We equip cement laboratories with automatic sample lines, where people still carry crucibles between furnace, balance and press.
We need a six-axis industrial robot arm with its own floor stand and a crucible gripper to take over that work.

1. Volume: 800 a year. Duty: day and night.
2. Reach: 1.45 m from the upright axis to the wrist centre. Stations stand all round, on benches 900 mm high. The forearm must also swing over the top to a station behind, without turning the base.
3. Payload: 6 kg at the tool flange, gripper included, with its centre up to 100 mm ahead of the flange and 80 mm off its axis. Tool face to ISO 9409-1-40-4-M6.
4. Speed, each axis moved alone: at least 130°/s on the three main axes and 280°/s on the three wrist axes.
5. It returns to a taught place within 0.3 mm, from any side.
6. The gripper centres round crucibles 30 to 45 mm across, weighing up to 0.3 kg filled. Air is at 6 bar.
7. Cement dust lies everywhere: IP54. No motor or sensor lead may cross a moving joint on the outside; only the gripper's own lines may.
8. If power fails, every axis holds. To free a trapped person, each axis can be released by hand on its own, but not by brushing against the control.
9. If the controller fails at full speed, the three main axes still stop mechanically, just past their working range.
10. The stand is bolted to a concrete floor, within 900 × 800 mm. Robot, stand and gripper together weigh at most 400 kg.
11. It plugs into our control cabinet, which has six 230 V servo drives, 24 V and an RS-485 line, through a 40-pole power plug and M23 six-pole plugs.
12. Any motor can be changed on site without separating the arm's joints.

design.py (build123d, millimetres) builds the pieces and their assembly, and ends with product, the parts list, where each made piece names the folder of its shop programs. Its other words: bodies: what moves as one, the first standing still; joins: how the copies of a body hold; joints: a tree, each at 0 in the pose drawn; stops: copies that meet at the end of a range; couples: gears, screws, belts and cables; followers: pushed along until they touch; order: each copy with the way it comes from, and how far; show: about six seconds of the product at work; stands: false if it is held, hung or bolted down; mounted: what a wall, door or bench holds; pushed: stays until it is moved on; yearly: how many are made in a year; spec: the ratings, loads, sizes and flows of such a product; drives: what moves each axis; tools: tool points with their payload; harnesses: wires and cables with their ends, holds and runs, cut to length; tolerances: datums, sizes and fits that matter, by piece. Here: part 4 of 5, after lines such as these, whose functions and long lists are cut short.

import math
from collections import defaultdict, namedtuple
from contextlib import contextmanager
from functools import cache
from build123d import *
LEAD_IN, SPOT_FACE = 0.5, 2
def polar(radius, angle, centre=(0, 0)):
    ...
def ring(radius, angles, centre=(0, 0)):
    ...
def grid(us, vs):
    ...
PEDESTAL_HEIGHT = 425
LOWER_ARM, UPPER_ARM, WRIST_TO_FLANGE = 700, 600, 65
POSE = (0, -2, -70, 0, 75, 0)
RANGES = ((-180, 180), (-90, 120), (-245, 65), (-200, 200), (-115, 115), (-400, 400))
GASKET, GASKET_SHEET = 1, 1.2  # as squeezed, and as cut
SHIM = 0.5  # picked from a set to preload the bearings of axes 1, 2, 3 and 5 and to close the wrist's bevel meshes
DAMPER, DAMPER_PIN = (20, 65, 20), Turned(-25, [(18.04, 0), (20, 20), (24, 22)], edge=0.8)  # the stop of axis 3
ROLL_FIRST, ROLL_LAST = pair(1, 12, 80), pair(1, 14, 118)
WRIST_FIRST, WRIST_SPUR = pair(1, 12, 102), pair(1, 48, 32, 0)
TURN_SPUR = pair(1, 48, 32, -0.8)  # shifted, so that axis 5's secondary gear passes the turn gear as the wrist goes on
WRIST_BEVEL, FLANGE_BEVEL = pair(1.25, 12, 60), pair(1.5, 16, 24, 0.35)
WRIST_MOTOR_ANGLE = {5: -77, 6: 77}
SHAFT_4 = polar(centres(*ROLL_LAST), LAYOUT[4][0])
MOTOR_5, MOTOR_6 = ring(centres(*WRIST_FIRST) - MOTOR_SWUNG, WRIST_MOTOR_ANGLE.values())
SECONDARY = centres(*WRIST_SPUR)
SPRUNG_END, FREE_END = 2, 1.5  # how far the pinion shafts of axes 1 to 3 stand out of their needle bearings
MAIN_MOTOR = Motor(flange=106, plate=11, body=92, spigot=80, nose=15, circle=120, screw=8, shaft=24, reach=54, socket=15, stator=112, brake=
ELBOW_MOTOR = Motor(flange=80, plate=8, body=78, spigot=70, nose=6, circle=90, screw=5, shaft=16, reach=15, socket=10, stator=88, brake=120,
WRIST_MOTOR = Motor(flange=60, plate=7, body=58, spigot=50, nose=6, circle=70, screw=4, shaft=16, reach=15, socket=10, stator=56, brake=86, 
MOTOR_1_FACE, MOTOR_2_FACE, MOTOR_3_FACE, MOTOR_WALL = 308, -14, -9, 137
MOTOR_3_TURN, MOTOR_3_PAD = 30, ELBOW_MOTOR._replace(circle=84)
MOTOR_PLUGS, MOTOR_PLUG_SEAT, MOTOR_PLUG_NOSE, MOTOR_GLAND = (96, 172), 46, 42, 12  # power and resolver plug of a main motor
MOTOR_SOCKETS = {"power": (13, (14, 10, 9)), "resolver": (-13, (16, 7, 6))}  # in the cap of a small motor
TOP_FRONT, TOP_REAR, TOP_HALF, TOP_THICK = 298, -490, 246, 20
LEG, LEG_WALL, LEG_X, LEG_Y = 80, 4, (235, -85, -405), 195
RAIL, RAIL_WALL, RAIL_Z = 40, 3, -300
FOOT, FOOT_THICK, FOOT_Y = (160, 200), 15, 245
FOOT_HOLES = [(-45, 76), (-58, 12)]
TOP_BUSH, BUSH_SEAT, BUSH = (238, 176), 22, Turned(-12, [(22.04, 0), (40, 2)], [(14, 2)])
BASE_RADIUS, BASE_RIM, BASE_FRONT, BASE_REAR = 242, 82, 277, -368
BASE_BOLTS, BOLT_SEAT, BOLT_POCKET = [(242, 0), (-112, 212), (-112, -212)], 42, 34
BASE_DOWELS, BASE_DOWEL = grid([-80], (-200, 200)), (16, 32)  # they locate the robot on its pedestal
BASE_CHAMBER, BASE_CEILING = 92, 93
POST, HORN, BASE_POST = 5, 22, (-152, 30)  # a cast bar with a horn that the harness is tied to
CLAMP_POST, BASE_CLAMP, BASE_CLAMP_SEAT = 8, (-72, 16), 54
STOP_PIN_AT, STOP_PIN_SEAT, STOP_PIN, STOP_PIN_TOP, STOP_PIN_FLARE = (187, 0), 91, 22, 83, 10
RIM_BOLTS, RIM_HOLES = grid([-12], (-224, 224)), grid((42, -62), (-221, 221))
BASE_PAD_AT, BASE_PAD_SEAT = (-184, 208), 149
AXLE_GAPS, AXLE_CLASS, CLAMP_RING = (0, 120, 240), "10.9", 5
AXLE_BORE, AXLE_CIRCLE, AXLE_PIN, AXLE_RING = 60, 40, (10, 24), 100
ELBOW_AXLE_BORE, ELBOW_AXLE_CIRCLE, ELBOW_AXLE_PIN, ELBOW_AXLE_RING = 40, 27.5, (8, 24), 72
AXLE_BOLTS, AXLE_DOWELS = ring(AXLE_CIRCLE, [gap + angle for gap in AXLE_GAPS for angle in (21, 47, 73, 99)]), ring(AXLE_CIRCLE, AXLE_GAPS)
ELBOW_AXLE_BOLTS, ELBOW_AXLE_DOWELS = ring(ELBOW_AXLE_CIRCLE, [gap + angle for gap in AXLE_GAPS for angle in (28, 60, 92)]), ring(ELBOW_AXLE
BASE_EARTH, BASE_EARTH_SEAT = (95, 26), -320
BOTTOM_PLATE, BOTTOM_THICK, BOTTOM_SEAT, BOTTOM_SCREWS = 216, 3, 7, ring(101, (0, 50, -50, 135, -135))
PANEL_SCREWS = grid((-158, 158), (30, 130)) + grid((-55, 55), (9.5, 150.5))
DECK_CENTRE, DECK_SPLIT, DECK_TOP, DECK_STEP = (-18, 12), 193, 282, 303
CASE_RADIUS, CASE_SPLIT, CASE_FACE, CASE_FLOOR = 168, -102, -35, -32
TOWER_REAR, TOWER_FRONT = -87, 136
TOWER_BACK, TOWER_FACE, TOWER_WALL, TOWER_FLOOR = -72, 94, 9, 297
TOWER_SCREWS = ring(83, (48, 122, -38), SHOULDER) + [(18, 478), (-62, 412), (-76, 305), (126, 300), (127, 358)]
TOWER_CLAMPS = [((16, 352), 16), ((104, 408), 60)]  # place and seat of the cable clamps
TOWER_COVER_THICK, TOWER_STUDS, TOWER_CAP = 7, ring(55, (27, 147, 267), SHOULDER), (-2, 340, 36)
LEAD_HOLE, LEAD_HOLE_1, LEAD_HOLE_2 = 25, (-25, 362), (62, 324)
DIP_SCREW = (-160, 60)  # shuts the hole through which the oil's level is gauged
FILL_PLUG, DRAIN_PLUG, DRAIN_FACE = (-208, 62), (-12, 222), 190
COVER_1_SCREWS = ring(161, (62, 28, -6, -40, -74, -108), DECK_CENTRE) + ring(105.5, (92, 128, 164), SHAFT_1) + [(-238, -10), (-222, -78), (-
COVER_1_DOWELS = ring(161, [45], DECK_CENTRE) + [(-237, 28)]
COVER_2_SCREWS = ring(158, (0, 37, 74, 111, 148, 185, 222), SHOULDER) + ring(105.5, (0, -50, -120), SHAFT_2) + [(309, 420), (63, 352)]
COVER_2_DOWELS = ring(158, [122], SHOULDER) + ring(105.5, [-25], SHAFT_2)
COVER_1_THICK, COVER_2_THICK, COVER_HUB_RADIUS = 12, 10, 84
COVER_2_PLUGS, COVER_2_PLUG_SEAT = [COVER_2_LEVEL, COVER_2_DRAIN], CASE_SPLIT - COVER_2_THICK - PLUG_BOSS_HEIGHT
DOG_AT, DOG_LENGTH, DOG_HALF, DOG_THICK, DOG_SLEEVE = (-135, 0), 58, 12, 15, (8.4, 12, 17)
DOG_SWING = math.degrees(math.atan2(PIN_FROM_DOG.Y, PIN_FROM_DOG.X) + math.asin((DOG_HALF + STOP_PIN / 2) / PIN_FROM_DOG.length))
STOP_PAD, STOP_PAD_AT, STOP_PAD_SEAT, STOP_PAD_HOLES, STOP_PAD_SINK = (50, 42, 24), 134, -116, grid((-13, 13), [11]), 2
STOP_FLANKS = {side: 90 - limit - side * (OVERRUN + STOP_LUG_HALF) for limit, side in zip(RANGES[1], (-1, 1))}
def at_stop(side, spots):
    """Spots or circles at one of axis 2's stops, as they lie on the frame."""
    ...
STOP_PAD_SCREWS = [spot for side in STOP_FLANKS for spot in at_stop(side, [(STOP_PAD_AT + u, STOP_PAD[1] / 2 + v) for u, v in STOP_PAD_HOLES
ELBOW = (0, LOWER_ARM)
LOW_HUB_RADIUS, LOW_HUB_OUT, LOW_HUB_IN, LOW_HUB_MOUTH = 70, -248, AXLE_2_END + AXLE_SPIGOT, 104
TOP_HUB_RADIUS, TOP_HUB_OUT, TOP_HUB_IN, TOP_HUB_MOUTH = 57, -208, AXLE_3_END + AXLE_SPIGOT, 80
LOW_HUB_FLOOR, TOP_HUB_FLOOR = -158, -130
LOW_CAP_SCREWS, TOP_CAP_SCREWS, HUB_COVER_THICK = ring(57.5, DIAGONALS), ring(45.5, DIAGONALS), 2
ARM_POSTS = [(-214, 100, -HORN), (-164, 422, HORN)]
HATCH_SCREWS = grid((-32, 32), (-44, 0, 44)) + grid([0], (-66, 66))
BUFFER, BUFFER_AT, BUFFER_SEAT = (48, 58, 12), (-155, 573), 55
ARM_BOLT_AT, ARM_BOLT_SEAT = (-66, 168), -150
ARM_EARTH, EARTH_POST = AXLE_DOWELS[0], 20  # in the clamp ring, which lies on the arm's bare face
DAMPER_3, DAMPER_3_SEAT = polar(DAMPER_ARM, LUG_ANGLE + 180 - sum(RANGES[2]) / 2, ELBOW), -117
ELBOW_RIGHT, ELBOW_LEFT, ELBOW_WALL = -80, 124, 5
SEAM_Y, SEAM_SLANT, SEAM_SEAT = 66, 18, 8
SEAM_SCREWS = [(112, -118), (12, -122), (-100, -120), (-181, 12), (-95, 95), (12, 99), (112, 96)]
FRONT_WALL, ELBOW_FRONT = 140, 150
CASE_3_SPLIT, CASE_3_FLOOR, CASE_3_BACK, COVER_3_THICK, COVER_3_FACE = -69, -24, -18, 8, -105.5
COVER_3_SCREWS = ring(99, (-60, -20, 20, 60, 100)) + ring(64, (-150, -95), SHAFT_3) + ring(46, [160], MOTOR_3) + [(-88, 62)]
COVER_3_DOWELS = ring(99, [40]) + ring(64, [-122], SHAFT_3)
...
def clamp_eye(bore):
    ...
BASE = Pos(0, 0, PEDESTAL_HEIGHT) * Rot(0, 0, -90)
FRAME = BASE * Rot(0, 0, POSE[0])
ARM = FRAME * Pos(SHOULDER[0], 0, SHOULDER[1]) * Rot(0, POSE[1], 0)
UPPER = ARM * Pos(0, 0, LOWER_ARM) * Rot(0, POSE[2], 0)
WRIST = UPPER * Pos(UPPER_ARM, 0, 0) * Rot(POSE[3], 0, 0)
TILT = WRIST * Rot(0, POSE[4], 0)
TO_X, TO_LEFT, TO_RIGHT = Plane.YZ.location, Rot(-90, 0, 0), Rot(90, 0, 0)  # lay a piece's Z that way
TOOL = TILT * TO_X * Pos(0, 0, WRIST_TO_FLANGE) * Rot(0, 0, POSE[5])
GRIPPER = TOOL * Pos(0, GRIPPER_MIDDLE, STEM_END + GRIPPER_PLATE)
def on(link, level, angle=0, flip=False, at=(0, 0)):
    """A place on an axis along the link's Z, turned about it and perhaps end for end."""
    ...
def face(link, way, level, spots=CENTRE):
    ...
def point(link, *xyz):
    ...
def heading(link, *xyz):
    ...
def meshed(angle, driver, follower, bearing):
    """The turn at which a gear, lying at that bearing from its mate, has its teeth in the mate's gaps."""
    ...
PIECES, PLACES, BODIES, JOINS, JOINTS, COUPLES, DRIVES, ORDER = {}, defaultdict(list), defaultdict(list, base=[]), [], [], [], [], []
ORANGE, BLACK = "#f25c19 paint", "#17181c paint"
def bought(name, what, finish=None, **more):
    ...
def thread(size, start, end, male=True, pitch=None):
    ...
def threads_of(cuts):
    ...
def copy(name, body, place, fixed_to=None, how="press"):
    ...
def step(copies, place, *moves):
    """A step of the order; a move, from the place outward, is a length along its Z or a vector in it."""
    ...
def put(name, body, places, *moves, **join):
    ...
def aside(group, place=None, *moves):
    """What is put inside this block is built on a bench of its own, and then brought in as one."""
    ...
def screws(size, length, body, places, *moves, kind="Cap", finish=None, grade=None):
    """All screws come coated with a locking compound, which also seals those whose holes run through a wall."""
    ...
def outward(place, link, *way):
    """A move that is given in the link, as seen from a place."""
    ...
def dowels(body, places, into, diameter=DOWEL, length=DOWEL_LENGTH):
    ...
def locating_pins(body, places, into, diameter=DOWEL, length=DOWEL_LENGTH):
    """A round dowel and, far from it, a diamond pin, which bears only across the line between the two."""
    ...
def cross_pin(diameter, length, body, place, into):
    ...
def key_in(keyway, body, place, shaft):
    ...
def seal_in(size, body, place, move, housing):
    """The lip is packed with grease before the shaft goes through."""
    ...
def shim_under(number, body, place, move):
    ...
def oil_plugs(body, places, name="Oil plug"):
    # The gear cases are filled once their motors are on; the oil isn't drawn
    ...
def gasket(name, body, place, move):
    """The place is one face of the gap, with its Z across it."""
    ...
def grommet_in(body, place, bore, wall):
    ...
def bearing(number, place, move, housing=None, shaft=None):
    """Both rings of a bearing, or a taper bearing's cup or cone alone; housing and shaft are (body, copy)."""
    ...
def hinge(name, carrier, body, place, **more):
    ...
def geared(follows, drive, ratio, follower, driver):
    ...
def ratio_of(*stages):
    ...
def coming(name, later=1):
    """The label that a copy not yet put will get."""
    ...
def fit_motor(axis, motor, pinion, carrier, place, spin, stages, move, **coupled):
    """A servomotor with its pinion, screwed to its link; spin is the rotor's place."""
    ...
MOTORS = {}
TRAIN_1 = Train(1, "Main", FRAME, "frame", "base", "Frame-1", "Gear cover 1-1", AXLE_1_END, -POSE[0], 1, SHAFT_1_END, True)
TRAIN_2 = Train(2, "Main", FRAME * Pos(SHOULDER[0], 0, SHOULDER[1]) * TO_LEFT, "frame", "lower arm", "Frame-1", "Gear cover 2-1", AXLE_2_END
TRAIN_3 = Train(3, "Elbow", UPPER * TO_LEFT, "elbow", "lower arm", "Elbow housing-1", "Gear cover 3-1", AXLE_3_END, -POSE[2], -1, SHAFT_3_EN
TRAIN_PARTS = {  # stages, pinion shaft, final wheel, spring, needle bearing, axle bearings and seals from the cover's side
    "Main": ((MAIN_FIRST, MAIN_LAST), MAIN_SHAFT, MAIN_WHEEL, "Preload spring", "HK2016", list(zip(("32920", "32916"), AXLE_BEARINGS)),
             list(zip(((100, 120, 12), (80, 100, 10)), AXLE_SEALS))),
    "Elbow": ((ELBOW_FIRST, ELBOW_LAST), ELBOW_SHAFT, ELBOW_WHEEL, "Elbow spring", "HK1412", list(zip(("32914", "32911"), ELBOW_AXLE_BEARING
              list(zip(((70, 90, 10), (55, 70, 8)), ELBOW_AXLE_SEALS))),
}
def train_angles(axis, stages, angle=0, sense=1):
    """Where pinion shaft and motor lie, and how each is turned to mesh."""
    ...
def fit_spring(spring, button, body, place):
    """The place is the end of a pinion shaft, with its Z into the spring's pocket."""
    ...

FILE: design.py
def fit_train(train, cover_link, way, split, thick, cover_screws, cover_dowels, screw_size):
    stages, shaft, last, spring, needles, (near, far), (near_seal, far_seal) = TRAIN_PARTS[train.size]
    at, turned, *_ = train_angles(train.axis, stages, train.angle, train.sense)
    body, axle_place, place = f"shaft {train.axis}", on(train.link, train.end, train.angle), on(train.link, train.shaft_end, turned, train.flip, at)
    length = shaft.shape.outside[-1][1]
    axle, pinion_shaft = coming(f"{train.size} axle"), coming(f"{train.size} shaft")
    housing, cover = (train.carrier, train.housing), (train.carrier, train.cover)

    def fit_shaft_end(seat, sprung):
        if sprung:
            fit_spring(spring, "Thrust button", train.carrier, on(place, 0, flip=True))
        bearing(needles, on(place, SPRUNG_END) if sprung else on(place, length - FREE_END, flip=True), 120, seat, (body, pinion_shaft))

    seal_in(far_seal[0], train.carrier, on(axle_place, far_seal[1], flip=True), 120, train.housing)
    fit_shaft_end(housing, train.flip)
    bearing(far[0], on(axle_place, far[1], flip=True), 120, housing)
    with aside(f"gear train {train.axis}", train.link, -160):  # the wheels overlap, so both shafts go in together
        put(f"{train.size} axle", train.fixed, axle_place)
        key_in(last.keyway, train.fixed, axle_place, axle)
        wheel_place = axle_place if train.flip else on(axle_place, sum(last.teeth), flip=True)  # its teeth are thin toward the spring
        wheel = put(f"{train.size} wheel", train.fixed, wheel_place, outward(wheel_place, axle_place, 0, 0, 110), fixed_to=axle)
        bearing(far[0], on(axle_place, far[1], flip=True), -60, shaft=(train.fixed, axle))
        bearing(near[0], on(axle_place, near[1]), -60, shaft=(train.fixed, axle))
        spots, pin = (AXLE_DOWELS, AXLE_PIN) if train.size == "Main" else (ELBOW_AXLE_DOWELS, ELBOW_AXLE_PIN)
        dowels(train.fixed, face(axle_place, "-Z", 0, spots), axle, *pin)
        with aside(f"pinion shaft {train.axis}", train.link, (*at, 0)):
            key_in(shaft.keyway, body, place, put(f"{train.size} shaft", body, place))
            put(f"{train.size} step wheel", body, place, -40, fixed_to=pinion_shaft)
    geared(body, f"axis {train.axis}", ratio_of(stages[1]) * (-1 if train.axis == 2 else 1), pinion_shaft, wheel)
    hinge(body, train.carrier, body, on(train.link, train.shaft_end + (-length if train.flip else length) / 2, at=at))
    locating_pins(train.carrier, face(cover_link, way, split, cover_dowels), train.housing)
    with aside(f"gear cover {train.axis}", train.link, -100):  # metal to metal, on a film of flange sealant that isn't drawn
        put(f"Gear cover {train.axis}", train.carrier, cover_link)
        seal_in(near_seal[0], train.carrier, on(axle_place, near_seal[1]), 70, train.cover)
        shim_under(near[0], train.carrier, on(axle_place, near[1]), 70)
        bearing(near[0], on(axle_place, near[1]), 70, cover)
        fit_shaft_end(cover, not train.flip)
    screws(*screw_size, train.carrier, face(cover_link, way, split - thick + 1, cover_screws), finish=ORANGE)


def fit_train_motor(train, motor, pinion, level, turned, *move):
    stages = TRAIN_PARTS[train.size][0]
    *_, at, spin = train_angles(train.axis, stages, train.angle, train.sense)
    label = fit_motor(train.axis, motor, pinion, train.carrier, on(train.link, level, turned, True, at), on(train.link, level, spin, True, at), stages, move)
    wheel = next(name for name in BODIES[f"shaft {train.axis}"] if "step wheel" in name)
    geared(f"rotor {train.axis}", f"shaft {train.axis}", -ratio_of(stages[0]), label, wheel)


def build_pedestal():
    top = put("Pedestal top", "base", on(BASE, -TOP_THICK))
    spots = grid(LEG_X, (LEG_Y, -LEG_Y))
    put("Pedestal leg", "base", face(BASE, "-Z", -TOP_THICK, spots), 50, fixed_to=top, how="weld")  # MAG fillet welds throughout
    for k, (x, y) in enumerate(spots, 1):
        leg = f"Pedestal leg-{k}"
        if y > 0:
            rail = put("Cross rail", "base", face(BASE, "-Y", y - LEG / 2, [(x, RAIL_Z)]), (0, -150, 0), fixed_to=leg, how="weld")
            JOINS.append([rail, f"Pedestal leg-{k + 1}", "weld"])
        if x > LEG_X[-1]:
            rail = put("Side rail", "base", face(BASE, "-X", x - LEG / 2, [(y, RAIL_Z)]), (0, 150, 0), fixed_to=leg, how="weld")
            JOINS.append([rail, f"Pedestal leg-{k + 2}", "weld"])
    for k, (x, y) in enumerate(spots, 1):
        foot = on(BASE, -PEDESTAL_HEIGHT + FOOT_THICK * (y < 0), flip=y < 0, at=(x, math.copysign(FOOT_Y, y)))
        put("Pedestal foot", "base", foot, math.copysign(40, -y), fixed_to=f"Pedestal leg-{k}", how="weld")
    put("Anchor", "base", face(BASE, "+Z", FOOT_THICK - PEDESTAL_HEIGHT, [(x + FOOT_HOLES[0][0], math.copysign(FOOT_Y + FOOT_HOLES[0][1], y)) for x, y in spots]), 30)
    put("Pedestal bush", "base", on(BASE, 0, at=TOP_BUSH), 20, fixed_to=top)
    locating_pins("base", face(BASE, "+Z", 0, BASE_DOWELS), top, *BASE_DOWEL)


def fit_stop_dog():
    seat = face(FRAME, "-Z", DECK_SPLIT - COVER_1_THICK + 1, [DOG_AT])[0]
    put("Dog sleeve", "frame", seat, 25)
    put("Stop dog", "stop dog", on(seat, DOG_SLEEVE[2] - DOG_THICK - 0.1), 25)
    screws(8, 30, "frame", washers(8, "frame", [on(seat, DOG_SLEEVE[2])]))
    hinge("stop dog", "frame", "stop dog", on(seat, DOG_SLEEVE[2] / 2), range=[-DOG_SWING, DOG_SWING])


def fit_stop_pads():
    for side, flank in STOP_FLANKS.items():
        seat = face(FRAME, "-Y", STOP_PAD_SEAT, at_stop(side, [(STOP_PAD_AT, STOP_PAD[1] / 2)]))[0]
        put("Stop pad", "frame", on(seat, 0, flank - 90 * side - 90), 30)
    screws(5, 30, "frame", face(FRAME, "-Y", STOP_PAD_SEAT - STOP_PAD[2] + STOP_PAD_SINK, STOP_PAD_SCREWS), kind="Sunk")


def fit_damper():
    place = face(ARM, "+Y", DAMPER_3_SEAT, [DAMPER_3])[0]
    with aside("damper", place, 40):
        put("Damper pin", "lower arm", place, fixed_to="Lower arm-1")
        put("Damper", "lower arm", place, -50)


def build_gearbox():
    put("Frame", "frame", FRAME)
    fit_train(TRAIN_1, FRAME, "-Z", DECK_SPLIT, COVER_1_THICK, COVER_1_SCREWS, COVER_1_DOWELS, (6, 20))
    fit_train(TRAIN_2, FRAME, "-Y", CASE_SPLIT, COVER_2_THICK, COVER_2_SCREWS, COVER_2_DOWELS, (6, 20))
    oil_plugs("frame", face(FRAME, "+Z", DECK_STEP - SPOT_FACE, [FILL_PLUG]), "Breather plug")
    screws(8, 16, "frame", face(FRAME, "+Z", DECK_STEP - SPOT_FACE, [DIP_SCREW]), finish=ORANGE)
    for plugs in (("+Y", DRAIN_FACE - SPOT_FACE, [DRAIN_PLUG]), ("-Y", COVER_2_PLUG_SEAT, COVER_2_PLUGS)):
        oil_plugs("frame", face(FRAME, *plugs))
    fit_stop_dog()
    fit_stop_pads()
    for place in LEAD_PLACES.values():
        grommet_in("frame", place, 8, "Frame-1")
    with aside("base", BASE, -100):  # the gearbox lies upside down for this, and is turned over with the base on
        put("Base", "base", BASE)
        put("Stop pin", "base", on(BASE, STOP_PIN_SEAT, at=STOP_PIN_AT), 100, fixed_to="Base-1", how="glue")  # a slip fit with retaining compound, which strains the iron no further
        screws(16, 20, "base", face(BASE, "+Z", BASE_RIM, RIM_BOLTS), finish="blackened steel")
        fit_buffer("base", on(BASE, BASE_PAD_SEAT, 90, at=BASE_PAD_AT))
    screws(10, 50, "base", face(BASE, "-Z", BASE_CEILING + SPOT_FACE, AXLE_BOLTS), grade=AXLE_CLASS)


def washers(size, body, places, move=10):
    bore, outside, thick = WASHERS[size]
    put(bought(f"Washer M{size}", f"plain washer {bore} x {outside} x {thick}", "zinc steel", material="steel"), body, places, move)
    return [on(place, thick) for place in places]


def fit_buffer(body, place):
    put("Buffer", body, place, 20)
    put("Buffer sleeve", body, place, 20)
    screws(6, 16, body, washers(6, body, [on(place, BUFFER_SLEEVE[2])]), kind="Button")

def build_tube():
    """The arm tube in its housing, with gear train 4 and the two drive shafts of the wrist."""
    line = UPPER * TO_X
    housing, tube = ("elbow", put("Tube housing", "elbow", UPPER)), ("arm tube", "Arm tube-1")
    outer, inner = ("drive 5", "Outer shaft-1"), ("drive 6", "Inner shaft-1")
    at, turned, *_ = train_angles(4, (ROLL_FIRST, ROLL_LAST))
    fit_spring("Roll spring", "Roll button", "elbow", on(line, ROLL_SHAFT.shape.outside[-1][1], at=at))
    bearing("HK1010", on(line, ROLL_FLOOR + ROLL_RECESS, at=at), -80, housing, ("shaft 4", "Roll shaft-1"))
    bearing("32911", on(line, TUBE_BEARINGS[0], flip=True), 90, housing, tube)
    bearing("32912", on(line, TUBE_BEARINGS[1]), 40, housing, tube)
    seal_in((70, 90, 10), "elbow", on(line, TUBE_SEAM - 1, flip=True), -20, housing[1])
    put("Arm tube", "arm tube", line, 140)
    key_in(TUBE_KEY, "arm tube", line, tube[1])
    place = on(line, 0, turned, at=at)
    with aside("pinion shaft 4", line, -80):  # the thick end of its teeth lies ahead of the wheel, so it goes in first
        key_in(ROLL_SHAFT.keyway, "shaft 4", place, put("Roll shaft", "shaft 4", place))
    put("Roll wheel", "arm tube", line, -80, fixed_to=tube[1])
    bought("Lock nut", "slotted nut with locking insert KMK 10, M50x1.5", "steel", material="steel", threads=[thread(TUBE_THREAD[0], LOCK_NUT.start, LOCK_NUT.outside[0][1], False, TUBE_THREAD[1])])
    put("Lock nut", "arm tube", line, -60)
    put("Roll step wheel", "shaft 4", place, -50, fixed_to="Roll shaft-1")  # the button's stem takes the press force
    seal_in(OUTER_SEAL, "arm tube", on(line, TUBE_ROOM[0][1] - 1, flip=True), 60, tube[1])
    with aside("drive shafts", line, 320):
        put("Outer shaft", outer[0], line)
        put("Inner shaft", inner[0], line, 330)
        bearing("HK1010", on(line, OUTER_SHAFT.inside[0][1], flip=True), 40, outer, inner)
        seal_in(INNER_SEAL, outer[0], on(line, OUTER_SHAFT.start + INNER_SEAL[2] + 0.5, flip=True), 30, outer[1])
        bearing("HK1010", on(line, TILT_GEAR.teeth[0]), 30, outer, inner)
        bearing("6804", on(line, TUBE_END, flip=True), -40, tube, outer)
    bearing("6804", on(line, TUBE_JOURNAL.start), -50, tube, outer)
    for (body, shaft), keyways, wheels in ((outer, OUTER_KEYS, ("Tilt wheel", "Tilt gear")), (inner, INNER_KEYS, ("Turn wheel", "Turn gear"))):
        for keyway, wheel, level, move in zip(keyways, wheels, (TURN_WHEEL.teeth[1], TILT_GEAR.teeth[1]), (-50, 50)):
            if shaft == inner[1]:
                put("Thrust washer", body, on(line, level), move)
            key_in(keyway, body, line, shaft)
            put(wheel, body, line, move, fixed_to=shaft)
    oil_plugs("elbow", [on(line, TUBE_SEAM, at=at)], "Painted oil plug")  # fills with the arm up, and drains with it down
    oil_plugs("elbow", face(UPPER, "-Y", LEVEL_PLUG_SEAT, [LEVEL_PLUG]), "Painted oil plug")  # lets the air out, and shows the level with the arm level
    hinge("shaft 4", "elbow", "shaft 4", on(line, ROLL_SHAFT.teeth[0], at=at))
    hinge("drive 5", "arm tube", "drive 5", on(line, TUBE_SEAM))
    hinge("drive 6", "arm tube", "drive 6", on(line, TUBE_SEAM))
    geared("shaft 4", "axis 4", -ratio_of(ROLL_LAST), "Roll shaft-1", "Roll wheel-1")


def build_elbow():
    line = UPPER * TO_X
    put("Elbow housing", "elbow", UPPER)
    fit_train(TRAIN_3, UPPER, "-Y", CASE_3_SPLIT, COVER_3_THICK, COVER_3_SCREWS, COVER_3_DOWELS, (5, 16))
    oil_plugs("elbow", face(UPPER, "-Y", COVER_3_PLUG_SEAT, COVER_3_PLUGS))
    bearing("HK1010", on(line, ELBOW_FRONT, flip=True, at=SHAFT_4), -20, ("elbow", "Elbow housing-1"), ("shaft 4", "Roll shaft-1"))
    locating_pins("elbow", face(UPPER, "+X", ELBOW_FRONT, ROLL_DOWELS), "Elbow housing-1")
    with aside("arm tube", line, 80):  # on a film of flange sealant that isn't drawn
        build_tube()
    screws(6, 65, "elbow", face(UPPER, "+X", ROLL_SEAT, ROLL_SCREWS), finish=ORANGE)
    dowels("elbow", face(UPPER, "-X", MOTOR_WALL, WRIST_MOTOR_PIVOTS), "Elbow housing-1", *PIVOT)
    way_in, past_hub = (-58, (190, 0, 0)), {5: ((13, -6, 0), -36), 6: ((15, 2, 0), -24, (20, -6, 0))}
    # The wrist is coupled: motor 5 also turns with axis 4, and motor 6 with axes 4 and 5; each couple and drive names only one of these
    for axis, at, pinion, wheel, stages in ((5, MOTOR_5, "Middle pinion", "Tilt wheel-1", (WRIST_FIRST, WRIST_SPUR, WRIST_BEVEL)),
                                            (6, MOTOR_6, "Short pinion", "Turn wheel-1", (WRIST_FIRST, TURN_SPUR, WRIST_BEVEL, FLANGE_BEVEL))):
        spin = on(line, MOTOR_WALL, meshed(0, *WRIST_FIRST[::-1], WRIST_MOTOR_ANGLE[axis]), at=at)
        moves = (-6.5, (*polar(4, WRIST_MOTOR_ANGLE[axis]), 0), *past_hub[axis], way_in[1])
        label = fit_motor(axis, WRIST_MOTOR, pinion, "elbow", on(line, MOTOR_WALL, at=at), spin, stages, moves, **{"with": f"axis {axis - 1}"})
        geared(f"rotor {axis}", f"drive {axis}", -ratio_of(WRIST_FIRST), label, wheel)
    *_, at, spin = train_angles(4, (ROLL_FIRST, ROLL_LAST))
    label = fit_motor(4, WRIST_MOTOR, "Long pinion", "elbow", on(line, MOTOR_WALL, at=at), on(line, MOTOR_WALL, spin, at=at), (ROLL_FIRST, ROLL_LAST), way_in)
    geared("rotor 4", "shaft 4", -ratio_of(ROLL_FIRST), label, "Roll step wheel-1")
    fit_train_motor(TRAIN_3, ELBOW_MOTOR, "Short pinion", MOTOR_3_FACE, -MOTOR_3_TURN, -120)


def build_wrist():
    """Fork, tilt housing and flange; their gears are packed with grease."""
    fork, tilt = ("arm tube", put("Fork", "arm tube", WRIST)), ("tilt housing", "Tilt housing-1")
    for name, gears, grams in (("Wrist", WRIST_BEVEL, (15, 190)), ("Flange", FLANGE_BEVEL, (15, 70))):
        for part, weight in zip(("pinion", "wheel"), grams):
            what = f"bevel gear {part} of a hardened, lapped set, module {gears[0].module}, {gears[0].teeth}:{gears[1].teeth}"
            bought(f"{name} bevel {part}", what, "ground steel", material="case-hardening steel 16MnCr5", grams=weight)
    for axis, side, gear, mate in ((5, 1, "Tilt gear-1", "Secondary gear"), (6, -1, "Turn gear-1", "Front secondary gear")):
        body, place = f"secondary {axis}", on(WRIST * TO_X, 0, 90 - 90 * side - SECONDARY_TURN, at=(side * SECONDARY, 0))
        with aside(f"secondary shaft {axis}", place, -120):
            shaft = put("Secondary shaft", body, place)
            bearing("HK1412", on(place, PINION_BEARING, flip=True), -30, fork, (body, shaft))  # a tube over the shaft presses the cup home
            put("Wrist bevel pinion", body, on(place, 0, flip=True), -20, fixed_to=shaft)
            cross_pin(SMALL_PIN[0], SMALL_PIN[2], body, on(place, SECONDARY_PIN), shaft)
        bearing("6901", on(place, CIRCLIP_GROOVE[2]), -40, fork, (body, shaft))  # the pinion's nose is backed through the ear while bearing and gear go on
        bought("Circlip", "internal circlip DIN 472 {} x {}".format(*CIRCLIP), "blackened steel", material="spring steel", flexible=True)
        put("Circlip", "arm tube", on(place, CIRCLIP_GROOVE[2], flip=True), 35)
        put("Gear shim", body, on(place, SECONDARY_SHAFT.outside[0][1], flip=True), 30)  # picked with a slip-fit gauge gear, for 0.01 of play at the tightest place
        key_in(SECONDARY_KEY, body, place, shaft)
        label = put(mate, body, on(place, SECONDARY_KEY.middle, flip=side < 0), -30 * side, fixed_to=shaft)
        hinge(body, "arm tube", body, on(place, FORK_POCKET_END))
        geared(f"drive {axis}", body, -ratio_of(WRIST_SPUR), gear, label)
    left, right, nose = TILT * TO_LEFT, TILT * TO_RIGHT, TILT * TO_X
    cross = ("cross shaft", "Cross shaft-1")
    put("Tilt housing", tilt[0], TILT, (120, 0, 0))
    dowels(tilt[0], face(TILT, "+Y", TILT_HALF, TRUNNION_DOWELS), tilt[1], *TRUNNION_DOWEL)
    put("Flange bevel pinion", cross[0], right, (80, 0, 0), fixed_to=cross[1])
    with aside("cross shaft", right, 100):  # a tube through the open left ear holds and backs the pinion
        put("Cross shaft", cross[0], right)
        put("Collar washer", cross[0], on(right, CROSS_COLLAR[1]), 40)  # picked to close the flange's mesh
    for place in (left, right):
        seal_in(EAR_SEAL, "arm tube", on(place, EAR_IN), 40, fork[1])
        shim_under("6807", "arm tube", on(place, EAR_BEARING), 40)
    with aside("drive trunnion", left, 45):  # a tube over each trunnion presses its bearing's outer ring home
        put("Drive trunnion", tilt[0], left)
        bearing("6807", on(left, EAR_BEARING), -25, fork, (tilt[0], "Drive trunnion-1"))
        bearing("688", on(left, DRIVE_TRUNNION.start), -15, (tilt[0], "Drive trunnion-1"), cross)
    with aside("hollow trunnion", right, 45):
        put("Hollow trunnion", tilt[0], right)
        bearing("6807", on(right, EAR_BEARING), -25, fork, (tilt[0], "Hollow trunnion-1"))
        bearing("HK1312", on(right, HOLLOW_TRUNNION.inside[0][1]), 20, (tilt[0], "Hollow trunnion-1"), cross)
    for place, (body, shaft) in ((left, (tilt[0], "Drive trunnion-1")), (right, cross)):
        screws(4, 22, tilt[0], face(place, "+Z", TRUNNION_FACE, TRUNNION_SCREWS), 45)
        shim_under("bevel", body, on(place, CROWN_SEAT + SHIM), 30)
        key_in(CROWN_KEY, body, place, shaft)
        put("Wrist bevel wheel", body, on(place, SECONDARY), 30, fixed_to=shaft)
    for side in (TO_LEFT, TO_RIGHT):
        put("Wrist cap", "arm tube", WRIST * side, 20, fixed_to=fork[1])
    with aside("flange unit", nose, 70):
        sleeve, flange = (tilt[0], put("Flange sleeve", tilt[0], nose)), ("flange", "Tool flange-1")
        bearing("6905", on(nose, SLEEVE.start), -15, sleeve, ("flange", "Flange bevel wheel-1"))
        put("Flange spacer", "flange", on(nose, SLEEVE.inside[0][1]), 40)
        bearing("6805", on(nose, SLEEVE.inside[1][1]), 25, sleeve, flange)
        seal_in((30, 42, 7), tilt[0], on(nose, SLEEVE.inside[2][1] + 7, flip=True), -15, sleeve[1])
        with aside("tool flange", nose, 55):
            key_in(FLANGE_KEY, "flange", nose, put("Tool flange", "flange", nose))
        put("Flange bevel wheel", "flange", nose, -25, fixed_to=flange[1])
        screws(4, 10, "flange", washers(4, "flange", face(nose, "-Z", FLANGE_CROWN.front[1])), kind="Button")
    screws(3, 14, tilt[0], face(nose, "+Z", SLEEVE_CUTS[0].level, SLEEVE_SCREWS))
    hinge(cross[0], "arm tube", cross[0], WRIST * TO_LEFT)
    geared("secondary 5", "axis 5", ratio_of(WRIST_BEVEL), "Wrist bevel pinion-1", "Wrist bevel wheel-1")
    geared("cross shaft", "axis 6", ratio_of(FLANGE_BEVEL), "Flange bevel pinion-1", "Flange bevel wheel-1")  # it also turns with axis 5
    geared("secondary 6", "cross shaft", -ratio_of(WRIST_BEVEL), "Wrist bevel pinion-2", "Wrist bevel wheel-2")


def build_gripper():
    put("Gripper stem", "flange", TOOL, 20)
    screws(6, 18, "flange", face(TOOL, "+Z", STEM.outside[1][1], FLANGE_SCREWS), finish="blackened steel")
    put("Gripper plate", "flange", on(GRIPPER, -GRIPPER_PLATE), 20)
    screws(5, 20, "flange", face(TOOL, "+Z", STEM_END + GRIPPER_PLATE, STEM_SCREWS), kind="Sunk")
    what = "wide parallel gripper with twin air cylinder, bore 16, stroke 2 x 20, jaws coupled by rack and pinion, 45 N at 6 bar"
    unit = [copy(bought("Gripper body", what, "#77797d paint", grams=420, threads=threads_of(GRIPPER_TAPS)), "flange", GRIPPER)]
    bought("Gripper jaw", what, "aluminium", grams=70, threads=threads_of(JAW_TAPS))
    jaws = {"left jaw": 1, "right jaw": -1}
    step(unit + [copy("Gripper jaw", body, on(GRIPPER, 0, 90 - 90 * side, at=(side * JAW_OPEN, 0))) for body, side in jaws.items()], GRIPPER, 30)
    screws(4, 20, "flange", face(GRIPPER, "+Z", GRIPPER_BACK, GRIPPER_SCREWS), 55)
    for body, side in jaws.items():
        jaw = GRIPPER * Pos(side * JAW_OPEN, 0, JAW_FACE)
        put("Left finger" if side > 0 else "Finger", body, on(jaw * TO_X, -FINGER_WIDTH / 2), (0, 20, 0))
        screws(4, 20, body, face(jaw, "+Z", FINGER_FOOT, grid([0], FINGER_SCREWS)))
        JOINTS.append({"name": body, "type": "slide", "on": "flange", "moves": body, "at": point(jaw, 0, 0, -12), "axis": heading(jaw, -side, 0, 0), "range": [0, JAW_STROKE]})
    put("Gripper guard", "flange", GRIPPER * across("Y", GRIPPER_HALF[1] + GUARD_THICK).location, -20)
    screws(4, 8, "flange", face(GRIPPER, "+Y", GRIPPER_HALF[1] + GUARD_THICK, GUARD_SCREWS), kind="Button")
    put("Air fitting", "flange", face(GRIPPER, "-X", -GRIPPER_HALF[0], GRIPPER_PORTS), 15)
    COUPLES.append({"follows": "right jaw", "drive": "left jaw", "ratio": 1, "between": ["Gripper jaw-2", "Gripper jaw-1"], "unit": True})
    DRIVES.append({"joint": "left jaw", "by": ["Gripper body-1", "Gripper jaw-1"], "rated": 45, "peak": 45, "speed": 60})


def build_panel():
    inside = BASE_REAR - GASKET
    put("Connector plate", "base", BASE * across("X", PANEL_FACE).location)
    put(bought("Power socket", "heavy-duty 40-pole panel socket 500 V 10 A, with Mini-Fit headers behind", "grey paint", grams=260), "base", POWER_SOCKET, 30)
    screws(4, 8, "base", face(POWER_SOCKET, "+Z", 4, POWER_SCREWS))
    bought("Round socket", "M23 6-pole panel socket with a Micro-Fit header behind", "nickel", grams=60, threads=[thread(ROUND_SOCKET_HOLE, 0, -6, pitch=1)])
    put("Round socket", "base", face(BASE, "-X", PANEL_FACE, ROUND_SOCKETS), 25)
    bought("Air inlet", "bulkhead push-in fitting M12x1 for 4 mm hose", "nickel", grams=20, threads=[thread(12, 0, -6, pitch=1)])
    put("Air inlet", "base", face(BASE, "-X", PANEL_FACE, [AIR_INLET_AT]), 25)
    bought("Button cap", "sealing push-button cap for an 8 mm hole", "black rubber", material="rubber")
    put("Button cap", "base", face(BASE, "-X", PANEL_FACE, shifted(BRAKE_BUTTONS, BRAKE_BOARD_AT)), 12, fixed_to="Connector plate-1")
    put("Button guard", "base", BASE * across("X", PANEL_FACE - BUTTON_GUARD[2]).location * Pos(*BRAKE_BOARD_AT), -15)
    screws(4, 12, "base", face(BASE, "-X", PANEL_FACE - BUTTON_GUARD[2], shifted(BUTTON_GUARD_SCREWS, BRAKE_BOARD_AT)), kind="Button")
    bought("Standoff", "hexagon standoff M3 x 8, male-female", "brass", material="brass", threads=[thread(3, 0, -PANEL_THICK), thread(3, STANDOFF, 2, False)])
    for name, at, holes in (("Measuring board", MEASURING_BOARD_AT, MEASURING_BOARD_HOLES), ("Brake board", BRAKE_BOARD_AT, BRAKE_BOARD_HOLES)):
        put("Standoff", "base", face(BASE, "+X", inside, shifted(holes, at)), 10)
        put(name, "base", face(BASE, "+X", inside + STANDOFF, [at]), 20)
        screws(3, 6, "base", face(BASE, "+X", inside + STANDOFF + BOARD_THICK, shifted(holes, at)))
    put(bought("Battery", "lithium backup battery 3.6 V 2.6 Ah in a holder with leads", "black plastic", grams=35), "base", face(BASE, "+X", inside, [BATTERY_AT]), 30)
    screws(3, 6, "base", face(BASE, "+X", inside + 3, shifted(BATTERY_SCREWS, BATTERY_AT)))
    screws(4, 5, "base", face(BASE, "+X", inside + 1, [EARTH_AT]))  # holds the earth wire's ring


def fit_earths():
    """The screws that hold the earth wires' rings on the base and the lower arm."""
    # The toothed washer under each earth ring, which bites through the paint, isn't drawn
    put("Earth post", "lower arm", on(EARTH_SEATS["arm earth"], -EARTH_POST), 110)
    screws(4, 6, "base", on(EARTH_SEATS["base earth"], 1), 60)
    screws(4, 6, "lower arm", on(EARTH_SEATS["arm earth"], 1), 90)


def close_covers():
    for body, bore, place in CLAMPS.values():
        put(bought(f"Cable clamp {bore}", f"cushioned steel cable clamp for a bundle of {bore}", "zinc steel", grams=8), body, place, 90)
        screws(5, 10, body, on(place, CLAMP_BAND - 0.4), 90)
    gasket("Bottom gasket", "base", on(BASE, BOTTOM_SEAT - GASKET), -20)
    put("Bottom plate", "base", on(BASE, BOTTOM_SEAT - GASKET - BOTTOM_THICK), -20)
    screws(5, 12, "base", face(BASE, "-Z", BOTTOM_SEAT - GASKET - BOTTOM_THICK, BOTTOM_SCREWS), kind="Button")
    gasket("Connector gasket", "base", BASE * across("X", BASE_REAR - GASKET).location, -20)
    with aside("connector plate", BASE, (-80, 0, 0)):
        build_panel()
    screws(5, 12, "base", face(BASE, "-X", PANEL_FACE, PANEL_SCREWS), kind="Button")
    put(bought("Power hood", "heavy-duty 40-pole plug hood with top entry and locking clip", "#a9adb2 paint", grams=350), "base", POWER_SOCKET, 30, fixed_to="Power socket-1", how="clamp")
    gasket("Tower gasket", "frame", FRAME * across("Y", TOWER_FACE + GASKET).location, -20)
    put("Tower cover", "frame", FRAME, (0, 120, 0))
    screws(5, 16, "frame", face(FRAME, "+Y", TOWER_FACE + GASKET + TOWER_COVER_THICK, TOWER_SCREWS), finish=ORANGE)
    for name, level, at, spots in (("Low hub", LOW_HUB_OUT, (0, 0), LOW_CAP_SCREWS), ("Top hub", TOP_HUB_OUT, ELBOW, TOP_CAP_SCREWS)):
        gasket(f"{name} gasket", "lower arm", face(ARM, "-Y", level, [at])[0], 20)
        put(f"{name} cover", "lower arm", face(ARM, "-Y", level - GASKET, [at]), 20)
        screws(4, 10, "lower arm", face(ARM, "-Y", level - GASKET - HUB_COVER_THICK, shifted(spots, at)), kind="Button", finish=ORANGE)
    gasket("Arm gasket", "lower arm", ARM * HATCH_FACE.location, 20)
    put("Arm cover", "lower arm", face(ARM, "+H", GASKET), 20)
    screws(4, 10, "lower arm", face(ARM, "+H", GASKET + HUB_COVER_THICK, HATCH_SCREWS), kind="Button", finish=ORANGE)
    gasket("Elbow gasket", "elbow", UPPER * across("S", GASKET).location, -160)
    with aside("elbow cover", UPPER, (0, 160, 0)):
        put("Elbow cover", "elbow", UPPER)
        put(bought("Lamp", "yellow signal lamp 24 V 1 W, M12x1.5, with a JST PH header", "#f5c400 plastic", grams=25, threads=[thread(12, 0, -9)]), "elbow", on(UPPER, LAMP_SEAT, at=LAMP_AT), 20)
        grommet_in("elbow", USER_HOLE, 5, "Elbow cover-1")
    screws(5, 20, "elbow", face(UPPER, "+S", SEAM_SEAT, SEAM_SCREWS), finish=ORANGE)


def fit_equipment():
    put("Box plate", "elbow", UPPER * across("Y", BOX_SEAT + SHEET).location, -20)
    screws(5, 12, "elbow", face(UPPER, "+Y", BOX_SEAT + SHEET, BOX_SCREWS), kind="Sunk")
    put("Junction box", "elbow", JUNCTION, 30)
    screws(5, 8, "elbow", face(JUNCTION, "+Z", JUNCTION_EAR, JUNCTION_EARS), kind="Button")
    put("Valve", "elbow", VALVE_PLACE, 20)
    screws(3, 25, "elbow", face(VALVE_PLACE, "+Z", VALVE[2], VALVE_SCREWS))
    for ports in VALVE_TAPS:
        put("Air fitting", "elbow", face(VALVE_PLACE, ports.way, ports.level, ports.spots), 15)
    put("Coil plate", "elbow", UPPER * across("Y", COIL_SEAT + SHEET).location, -20)
    screws(5, 12, "elbow", face(UPPER, "+Y", COIL_SEAT + SHEET, COIL_SCREWS), kind="Button")
    put("Conduit plate", "elbow", on(UPPER, TOP_PAD_SEAT), 20)
    screws(6, 14, "elbow", face(UPPER, "+Z", TOP_PAD_SEAT + SHEET, TOP_PADS))
    for body, place in HOLDERS.values():
        put("Conduit holder", body, place, 20)
        screws(5, 35 if body == "elbow" else 40, body, face(place, "+Z", HOLDER[2] - 6, holder_screws()))


POWER_SOCKET = face(BASE, "-X", PANEL_FACE, [POWER_SOCKET_AT])[0]
LEAD_PLACES = {1: face(FRAME, "-X", TOWER_REAR, [LEAD_HOLE_1])[0], 2: face(FRAME, "+X", TOWER_FRONT, [LEAD_HOLE_2])[0]}
CLAMPS = {"base": ("base", 18, on(face(BASE, "-Z", BASE_CLAMP_SEAT, [BASE_CLAMP])[0], 0, 90)),
          **{name: ("frame", bore, on(face(FRAME, "+Y", seat, [at])[0], 0, angle)) for name, bore, angle, (at, seat) in zip(("deck", "tower"), (18, 15), (180, 225), TOWER_CLAMPS)}}
USER_HOLE = face(UPPER, "+Y", ELBOW_LEFT, [USER_HOLE_AT])[0]
EARTH_SEATS = {"base earth": face(BASE, "-X", BASE_EARTH_SEAT, [BASE_EARTH])[0], "arm earth": face(ARM, "-Y", LOW_HUB_FLOOR + SPOT_FACE - CLAMP_RING - EARTH_POST, [ARM_EARTH])[0]}
JUNCTION = face(UPPER, "+Y", BOX_SEAT + SHEET, [JUNCTION_BOX_AT])[0]
VALVE_PLACE = on(JUNCTION, JUNCTION_BOX[2])
HOLDERS = {"rear": ("elbow", face(UPPER, "+Y", COIL_SEAT + SHEET, [REAR_HOLDER])[0]), "top": ("elbow", on(UPPER, TOP_PAD_SEAT + SHEET, at=TOP_HOLDER)),
           "wrist": ("arm tube", on(face(WRIST, "-Y", WRIST_HOLDER_SEAT, [WRIST_HOLDER])[0], 0, WRIST_HOLDER_TURN))}
for plug_name, plug_finish in (("Oil plug", "blackened steel"), ("Painted oil plug", ORANGE)):
    bought(plug_name, "screw plug DIN908 M12x1.5, steel, hexagon socket 6", plug_finish, material="steel", threads=[thread(12, 0, -12)])
bought("Plug ring", "copper sealing washer DIN 7603 A 12 x 17 x 1.5", "copper", material="copper")
bought("Breather plug", "screw plug M12x1.5 with a 0.2 bar relief valve, steel, hexagon socket 6", "blackened steel", material="steel", threads=[thread(12, 0, -12)])
bought("Motor washer", "plain washer 4.3 x 8 x 0.5", "zinc steel", material="steel")
bought("Gear shim", "shim rings DIN 988 10 x 16, stacked to 1", "bright steel", material="steel")
bought("Buffer sleeve", "spacer sleeve 6.4 x 10 x 4", "zinc steel", material="steel")
bought("Dog sleeve", "spacer sleeve 8.4 x 12 x 17", "zinc steel", material="steel")
bought("Damper", "polyurethane spring ring {} x {} x {}, 95 Shore A".format(*DAMPER), "black rubber", material="TPU")
bought("Flange spacer", "ground spacer ring 25 x 28 x 11", "bright steel", material="steel")
bought("Wrist O ring", "O-ring {}x{} NBR".format(*WRIST_O_RING), "black rubber", material="rubber")
bought("Earth post", "hexagon standoff M4 x 20, male-female", "nickel", material="brass", threads=[thread(4, 0, -7), thread(4, EARTH_POST, 10, False)])
bought("Thrust washer", "bronze thrust washer 10 x 18 x 2", "bronze", material="sintered bronze")
bought("Collar washer", "bronze thrust washer 13 x 19 x 1", "bronze", material="sintered bronze")
bought("Air fitting", "push-in fitting M5 for 4 mm hose", "nickel", grams=4, threads=[thread(5, 0, -4)])
bought("Junction box", "die-cast aluminium junction box 125 x 80 x 57, IP65, with lugs, terminals and glands", "#a4a8ad paint", grams=480, threads=threads_of(BOX_TAPS))
bought("Valve", "5/2 double solenoid valve, M5 ports, 24 V 1 W", "#c4c7cb paint", grams=110, threads=threads_of(VALVE_TAPS))
bought("Conduit holder", "holder for M25 corrugated conduit", "black plastic", grams=35)
bought("Anchor", "floor anchor M16 with nut and washer", "zinc steel", grams=180)
bought("Pedestal bush", "flanged steel bush 14 x 22 x 14", "steel", material="steel")

LINKS = ["base", "frame", "lower arm", "elbow", "arm tube", "tilt housing", "flange"]
AXES = [on(FRAME, DECK_SPLIT), on(TRAIN_2.link, CASE_FACE), on(TRAIN_3.link, CASE_3_SPLIT), on(UPPER * TO_X, TUBE_BEARINGS[0]), WRIST * TO_LEFT, on(TILT * TO_X, TILT_NOSE)]
for index, (axis_place, limits, drawn) in enumerate(zip(AXES, RANGES, POSE)):
    hinge(f"axis {index + 1}", *LINKS[index:index + 2], axis_place, range=[limit - drawn for limit in limits])
END_STOPS = {1: [["Stop dog-1", "Stop pin-1"]] * 2, 2: [[f"Stop pad-{k}", "Lower arm-1"] for k in (1, 2)], 3: [["Damper-1", "Elbow housing-1"]] * 2}

build_gearbox()

with aside("arm system", ARM, (0, -30, 0), (0, 0, 400)):
    build_elbow()
    locating_pins("arm tube", face(UPPER, "+X", TUBE_END, WRIST_DOWELS), "Arm tube-1")
    put("Wrist O ring", "arm tube", on(UPPER * TO_X, TUBE_END - WRIST_GROOVE[1] / 2), 40)
    with aside("wrist", WRIST, (60, 0, 0)):
        build_wrist()
    for pocket, spot in zip(face(WRIST, "+X", WRIST_SEAT, WRIST_SCREWS), WRIST_SCREWS):
        screws(6, 20, "arm tube", pocket, 25, outward(pocket, WRIST, 0, *spot), finish=ORANGE)
    with aside("lower arm", ARM, (0, -60, 0)):
        put("Lower arm", "lower arm", ARM)
        fit_damper()
    put("Top clamp ring", "lower arm", face(ARM, "-Y", TOP_HUB_FLOOR + SPOT_FACE, [ELBOW]), 100)
    screws(8, 35, "lower arm", face(ARM, "-Y", TOP_HUB_FLOOR + SPOT_FACE - CLAMP_RING, shifted(ELBOW_AXLE_BOLTS, ELBOW)), 120, grade=AXLE_CLASS)
    screws(8, 16, "lower arm", face(ARM, "+Y", ARM_BOLT_SEAT, [ARM_BOLT_AT]), finish=ORANGE)
    fit_buffer("lower arm", face(ARM, "+X", BUFFER_SEAT, [BUFFER_AT])[0])
put("Low clamp ring", "lower arm", face(ARM, "-Y", LOW_HUB_FLOOR + SPOT_FACE), 100)
screws(10, 40, "lower arm", face(ARM, "-Y", LOW_HUB_FLOOR + SPOT_FACE - CLAMP_RING, AXLE_BOLTS), 140, grade=AXLE_CLASS)
fit_earths()
fit_train_motor(TRAIN_1, MAIN_MOTOR, "Main pinion", MOTOR_1_FACE, 180, -100)
fit_train_motor(TRAIN_2, MAIN_MOTOR, "Main pinion", MOTOR_2_FACE, 0, -100)
close_covers()
with aside("pedestal", BASE, -100):  # on site the pedestal is anchored first, and a crane sets the robot on it
    build_pedestal()
for pocket, spot in zip(face(BASE, "+Z", BOLT_SEAT, BASE_BOLTS), BASE_BOLTS):
    screws(16, 65, "base", washers(16, "base", [pocket]), 65, (*spot, 0), finish="blackened steel")
dowels("flange", face(TOOL, "+Z", 0, FLANGE_DOWEL), "Tool flange-1", length=10)
build_gripper()
fit_equipment()


# The drive cabinet, with its fuses, stop button and motor contactors, is left out: everything ends at the connector plate.
#   3 x 230 V from the cabinet's six drives, 6 A rated on axes 1 and 2, 3.5 A on 3, 1.5 A on 4 to 6: power socket, U V W PE, to each motor
#   earth: a wire each to connector plate, base, lower arm and the six motors, whose bare flanges bond frame and elbow
#   24 V, fused 3 A, through the cabinet's brake contactor: RELEASE, brake board, BRAKE 1 to 6 and the lamp; a stop drops it, and all brakes close against 45 V suppressors
#   the same 24 V ahead of the contactor: brake board, whose buttons each lift one brake
#   thermistors of the six motors: one loop from the power socket, PTC 0 to 6
#   24 V 0.3 A and RS-485: upper round socket, measuring board, which fuses this rail and its 3.6 V battery and makes 3.3 V from either; EXC, SIN and COS to each resolver as screened pairs
#   24 V 0.1 A from the cabinet's outputs: lower round socket, junction box, valve coils and jaw sensor
#   air at 6 bar: air inlet, valve, gripper
MOTOR_AMPS = {1: 6, 2: 6, 3: 3.5, 4: 1.5, 5: 1.5, 6: 1.5}
BRAKE_AMPS = {1: 0.7, 2: 0.7, 3: 0.4, 4: 0.25, 5: 0.25, 6: 0.25}
LAMP_AMPS = 0.05
HOSE = {"kind": "blue PU hose", "d": 4}
RESOLVER_CABLE = {"kind": "7x0.08 screened robot cable, three twisted pairs and a drain wire", "d": 3.8}
ALONG_X, ALONG_Y, ALONG_Z = (1, 0, 0), (0, 1, 0), (0, 0, 1)


def end(label, by, place, **more):
    """A wire end that comes out along the place's Z."""
    return {"on": label, "by": by, "at": point(place, 0, 0, 0), "out": heading(place, *ALONG_Z), "row": heading(place, *ALONG_X), **more}


def hold(link, at, along, **how):
    return {"at": point(link, *at), "along": heading(link, *along), **how}


def led(link, *spots):
    return [point(link, *spot) for spot in spots]


def motor_ends():
    ends = {}
    for axis, (place, parts) in MOTORS.items():
        for k, (use, housing) in enumerate((("power", "Mini-Fit 2x3"), ("resolver", "Micro-Fit 2x5"))):
            if axis in LEAD_PLACES:
                number = 2 * axis - 1 + k
                gland = on(PLACES["Motor gland"][number - 1], MOTOR_GLAND)
                ends[f"{use} {axis}"] = end(parts[3 * k], "M17 12", gland, drawn=f"Motor gland-{number}", keyed="coded inserts", fitted_in_place=True, mm2=1, amps=9)
            else:  # these housings are fitted on the bench, and pass through the axles
                mouth = face(place, "-Z", -(ELBOW_MOTOR if axis == 3 else WRIST_MOTOR).length, [(0, MOTOR_SOCKETS[use][0])])[0]
                ends[f"{use} {axis}"] = end(parts[3], housing, mouth, keyed="lead length and number sleeve")
    return ends


def motor_wires():
    wires = []
    for axis, amps in MOTOR_AMPS.items():
        power, size = f"power {axis}", "AWG18 flex" if axis in LEAD_PLACES else "AWG20 flex"
        for pin, (phase, colour) in enumerate((("U", "black"), ("V", "brown"), ("W", "grey")), 1):
            wires.append([f"{phase}{axis}", f"drives.{4 * axis - 4 + pin}", f"{power}.{pin}", f"{size} {colour}", amps])
        wires += [["PE", f"drives.{4 * axis}", f"{power}.4", f"{size} green-yellow"],
                  [f"BRAKE{axis}", f"brakes.{axis}", f"{power}.5", "AWG24 flex red", BRAKE_AMPS[axis]],
                  ["GND", f"brakes.{axis + 6}", f"{power}.6", "AWG24 flex blue", BRAKE_AMPS[axis]],
                  [f"PTC{axis}", f"resolver {axis}.10", f"resolver {axis + 1}.9" if axis < 6 else "thermistors.2", "AWG26 flex violet"]]
    return wires + [["PTC0", "thermistors.1", "resolver 1.9", "AWG26 flex violet"]]


def resolver_nets(axis):
    """By pin; the two pins of a pair face each other across the plug's rows. The screen is grounded at the board only."""
    return {1: f"SIN{axis}_P", 5: f"SIN{axis}_N", 2: f"COS{axis}_P", 6: f"COS{axis}_N", 3: "EXC_P", 7: "EXC_N", 4: "GND"}


def resolver_cable(axis):
    colours = ("white", "brown", "green", "yellow", "red", "blue", "black")  # the last sleeves the screen's drain wire
    cores = [[net, str(pin), str(pin), colour, 0.02] for (pin, net), colour in zip(resolver_nets(axis).items(), colours)]
    return RESOLVER_CABLE | {"from": f"input {axis}", "to": f"resolver {axis}", "cores": cores}


def behind(place, depth, at=(0, 0), angle=0):
    return on(place, -depth, angle, True, at)


def ring_on(seat, angle):
    """A ring terminal that lies on a seat, with its wire leaving at that angle."""
    return seat * Rot(0, 0, angle + 180) * Rot(0, -90, 0)


def fitting(number):
    return end(f"Air fitting-{number}", "fitting", on(PLACES["Air fitting"][number - 1], FITTING))


def arm_harness():
    """Fine-stranded wires and thin screened cables, tied on each side of the three hollow axles, in which they twist inside a loose braid."""
    ends = motor_ends() | {f"input {axis}": {"board": "Measuring board-1", "ref": f"J{axis + 1}", "keyed": "number sleeve"} for axis in MOTORS} | {
        "drives": end("Power socket-1", "Mini-Fit 2x12", behind(POWER_SOCKET, POWER_BACK, POWER_HEADERS["drives"][0], 90)),
        "thermistors": end("Power socket-1", "Micro-Fit 2x1", behind(POWER_SOCKET, POWER_BACK, POWER_HEADERS["thermistors"][0])),
        "brakes": {"board": "Brake board-1", "ref": "J2"},
        "lamp supply": {"board": "Brake board-1", "ref": "J3"},
        "user": end("Round socket-2", "Micro-Fit 2x3", behind(PLACES["Round socket"][1], 14)),
        "air": end("Air inlet-1", "fitting", behind(PLACES["Air inlet"][0], 14)),
        "lamp": end("Lamp-1", "JST PH 2", behind(PLACES["Lamp"][0], 9)),
        "box": end("Junction box-1", "ferrule", face(JUNCTION, "-Y", -JUNCTION_BOX[1] / 2 - 16, BOX_GLANDS)[0], pitch=2, after="Junction box-1"),
        "valve": fitting(3) | {"after": "Air fitting-3"},
        "earth": end("Power socket-1", "ferrule", behind(POWER_SOCKET, POWER_BACK, (10, -37)), pitch=5),
        **{name: end(f"Cap screw M4x6-{k}", "ring M4", ring_on(seat, angle)) for k, ((name, seat), angle) in enumerate(zip(EARTH_SEATS.items(), (-90, 110)), 1)},
    }
    holds = {
        "fan": hold(BASE, (-225, 0, 52), ALONG_X),
        "tunnel": hold(BASE, (BASE_POST[0] - 14, 0, BASE_POST[1] + 14.5), ALONG_X, tie="Base-1"),
        **{name: hold(place, (clamp_eye(bore)[0], 0, clamp_eye(bore)[1]), ALONG_Y, by=f"Cable clamp {bore}-{k}") for (name, (_, bore, place)), k in zip(CLAMPS.items(), (1, 2, 1))},
        **{name: hold(place, (0, 0, 0), ALONG_Z, by=f"Grommet 8-{axis}") for name, (axis, place) in zip(("tower wall", "motor 2"), LEAD_PLACES.items())},
        "motor 1": hold(FRAME, (-104, 20, 385), (0, 1, 1)),
        "elbow wall": hold(USER_HOLE, (0, 0, 0), ALONG_Z, by="Grommet 5-1", after="@elbow cover"),
        **{name: hold(ARM, (0, y - horn / 2, z + 0.6 * horn), ALONG_Z, tie="Lower arm-1") for name, (y, z, horn) in zip(("low hub", "top hub"), ARM_POSTS)},
        "elbow": hold(UPPER, (0, ELBOW_BRIDGE + 12, 0), ALONG_Y, tie="Elbow housing-1"),
        "outlet": hold(UPPER, (USER_HOLE_AT[0] + 12, ELBOW_LEFT + 28, USER_HOLE_AT[1] + 10), (1, 1, 0.5)),
    }
    in_base = {"drives": 200, "thermistors": 215, "brakes": 190, "lamp supply": 210, "user": 195, "air": 175, "earth": 200, "base earth": 160}
    in_base |= {f"input {axis}": 140 + 10 * axis for axis in range(1, 7)}
    in_elbow = {"power 3": 180, "resolver 3": 190, "power 4": 95, "resolver 4": 125, "power 5": 90, "resolver 5": 140, "power 6": 110, "resolver 6": 130, "lamp": 220}
    runs = [
        ["fan", 65, "tunnel", 100, "base"],
        {"via": ["base", 380, *led(BASE, (-8, 0, 85), (0, 0, 200)), "deck", 135, "tower", 415, *led(ARM, (-8, 45, -8), (0, -60, 0), (0, -165, 6)), "low hub", 361,
                 "top hub", 508, *led(ARM, (0, -166, LOWER_ARM - 90), (0, -140, LOWER_ARM - 6), (0, -50, LOWER_ARM)), "elbow"], "cover": "braid"},
        *[["fan", length, name] for name, length in in_base.items()],
        *[["elbow", length, name] for name, length in in_elbow.items()],
        ["low hub", 110, "arm earth"],
        {"via": ["deck", 150, *led(FRAME, (-30, 5, 395)), "tower wall", 65, "motor 1", 45, "power 1"], "cover": "grey sleeve"},
        {"via": ["deck", 180, *led(FRAME, (35, 45, 380), (TOWER_FRONT - 25, *LEAD_HOLE_2)), "motor 2", 47, "power 2"], "cover": "sleeve"},
        {"via": ["motor 1", 120, "resolver 1"], "cover": "grey sleeve"},
        {"via": ["motor 2", 130, "resolver 2"], "cover": "sleeve"},
        ["elbow", 135, "elbow wall", 34, "outlet", 150, "valve"],
        {"via": ["outlet", 125, "box"], "cover": "grey sleeve"},
    ]
    wires = motor_wires() + [["LAMP", "lamp supply.1", "lamp.1", "AWG24 flex orange", LAMP_AMPS], ["GND", "lamp supply.2", "lamp.2", "AWG24 flex blue", LAMP_AMPS]]
    wires += [["PE", f"earth.{pin}", f"{name}.1", "AWG18 flex green-yellow"] for pin, name in enumerate(EARTH_SEATS, 1)]
    user_lines = zip(("OPEN", "CLOSE", "GRIPPED", "USER24V", "USER0V"), ("white", "grey", "black", "brown", "blue"))
    wires += [[net, f"user.{pin}", f"box.{pin}", f"AWG26 flex {colour}", 0.1] for pin, (net, colour) in enumerate(user_lines, 1)]
    return {"name": "Arm", "after": "Motor plug-4", "ends": ends, "holds": holds, "runs": runs, "wires": wires, "cables": [HOSE | {"from": "air", "to": "valve"}, *map(resolver_cable, MOTORS)]}


def jumper(name, first, second, length, size, *cores):
    """A short lead on the back of the connector plate."""
    wires = [[net, f"a.{pin}", f"b.{pin}", f"{size} {colour}", amps] for pin, (net, colour, amps) in enumerate(cores, 1)]
    return {"name": name, "after": "Cap screw M4x5-1", "ends": {"a": first, "b": second}, "runs": [["a", length, "b"]], "wires": wires}


def dress_harness():
    """Two hoses and the jaw sensor's cable: a spare coil on the elbow, then the conduit to the wrist."""
    ends = {"open": fitting(4), "close": fitting(5), "opens": fitting(1), "closes": fitting(2), "box": end("Junction box-1", "lead", BOX_OUTLETS[1]),
            "sensor": end("Gripper body-1", "lead", face(GRIPPER, "-X", -GRIPPER_HALF[0], [(-26, 6)])[0])}
    holds = {name: hold(place, (0, 0, HOLDER[2] / 2), ALONG_X, by=f"Conduit holder-{k}") for k, (name, (_, place)) in enumerate(HOLDERS.items(), 1)}
    level = COIL_SEAT + SHEET + 6
    coil = [(x, level + 9 * (k > 8), z) for k, (x, z) in enumerate(ring(COIL_RADIUS, range(90, -451, -45), COIL_AT))]
    holds |= {"coil": hold(UPPER, (60, level + 2, -82), ALONG_X), "hand": hold(GRIPPER, (-85, -10, -25), ALONG_Z)}
    holds |= {f"tie {k}": hold(UPPER, (COIL_TIE[0], level, COIL_TIE[1] + 8 * k - 3), ALONG_X, tie="Coil plate-1") for k in (1, 2)}
    runs = [["open", 105, "coil"], ["close", 120, "coil"], ["box", 115, "coil"],
            ["coil", 225, *led(UPPER, *[(x, level + 2, z) for x, _, z in coil[4:8]]), "tie 1", 360, *led(UPPER, *coil[1:8]), "tie 2", 302, *led(UPPER, *coil[9:]), "rear"],
            {"via": ["rear", 540, *led(UPPER, (-178, 165, 12), (-130, 104, 114), (20, 97, 140)), "top", 715,
                     *led(UPPER, (250, 100, 70), (255, 100, -65), (295, 27, -125), (350, -65, -95)), "wrist"], "cover": "conduit 18"},
            ["wrist", 560, *led(WRIST, (-25, -88, 8), (10, -82, 60), (15, -70, 130), (-40, -70, 160), (-75, -80, 110), (-30, -95, 40), (15, -85, -60)), "hand"],  # a loop long enough for all of axis 6
            ["hand", 45, "opens"], ["hand", 50, "closes"], ["hand", 55, "sensor"]]
    cables = [HOSE | {"from": "open", "to": "opens"}, HOSE | {"from": "close", "to": "closes"}, {"kind": "3x0.14 robot cable", "d": 3, "from": "box", "to": "sensor", "amps": 0.05}]
    return {"name": "Dress", "ends": ends, "holds": holds, "runs": runs, "cables": cables}


BOX_OUTLETS = face(JUNCTION, "+Y", JUNCTION_BOX[1] / 2 + 5, BOX_BUSHES)
EARTH_RING = ring_on(face(BASE, "+X", BASE_REAR - GASKET, [EARTH_AT])[0], 60)
HARNESSES = [
    jumper("Link", end("Round socket-1", "Micro-Fit 2x3", behind(PLACES["Round socket"][0], 14), keyed="lead length"), {"board": "Measuring board-1", "ref": "J1", "keyed": "grey housing"}, 110, "AWG24",
           ("+24V", "red", 0.3), ("GND", "blue", 0.3), ("LINK_A", "white", 0.05), ("LINK_B", "green", 0.05)),
    jumper("Brake supply", end("Power socket-1", "Mini-Fit 2x2", behind(POWER_SOCKET, POWER_BACK, POWER_HEADERS["brakes"][0])), {"board": "Brake board-1", "ref": "J1", "keyed": "black housing"}, 165, "AWG20",
           ("+24V", "red", 3), ("RELEASE", "orange", 3), ("GND", "blue", 1.5), ("GND", "blue", 1.5)),
    jumper("Battery", end("Battery-1", "lead", on(PLACES["Battery"][0], 20), pitch=2), {"board": "Measuring board-1", "ref": "J8"}, 55, "AWG24", ("VBAT", "red", 0.01), ("GND", "black", 0.01)),
    jumper("Earth", end("Power socket-1", "ferrule", behind(POWER_SOCKET, POWER_BACK, (0, -37))), end("Cap screw M4x5-1", "ring M4", EARTH_RING), 135, "1.5 mm2", ("PE", "green-yellow", 0)),
    arm_harness(),
    dress_harness(),
    *[{"name": f"Valve coil {k}", "ends": {"box": end("Junction box-1", "lead", outlet), "coil": end("Valve-1", "lead", face(VALVE_PLACE, "+Y", VALVE[1] / 2 - 2, [(x, 10)])[0])},
       "runs": [["box", 140, "coil"]], "cables": [{"kind": "2x0.25 cable", "d": 3, "from": "box", "to": "coil", "amps": 0.05}]}
      for k, outlet, x in ((1, BOX_OUTLETS[0], -44), (2, BOX_OUTLETS[2], 44))],
]


def placed(name, piece):
    return [place * piece for place in PLACES[name]]


if __name__ == "__main__":
    assembly = Compound(children=[
        *placed("Frame", make_frame()),  # Frame
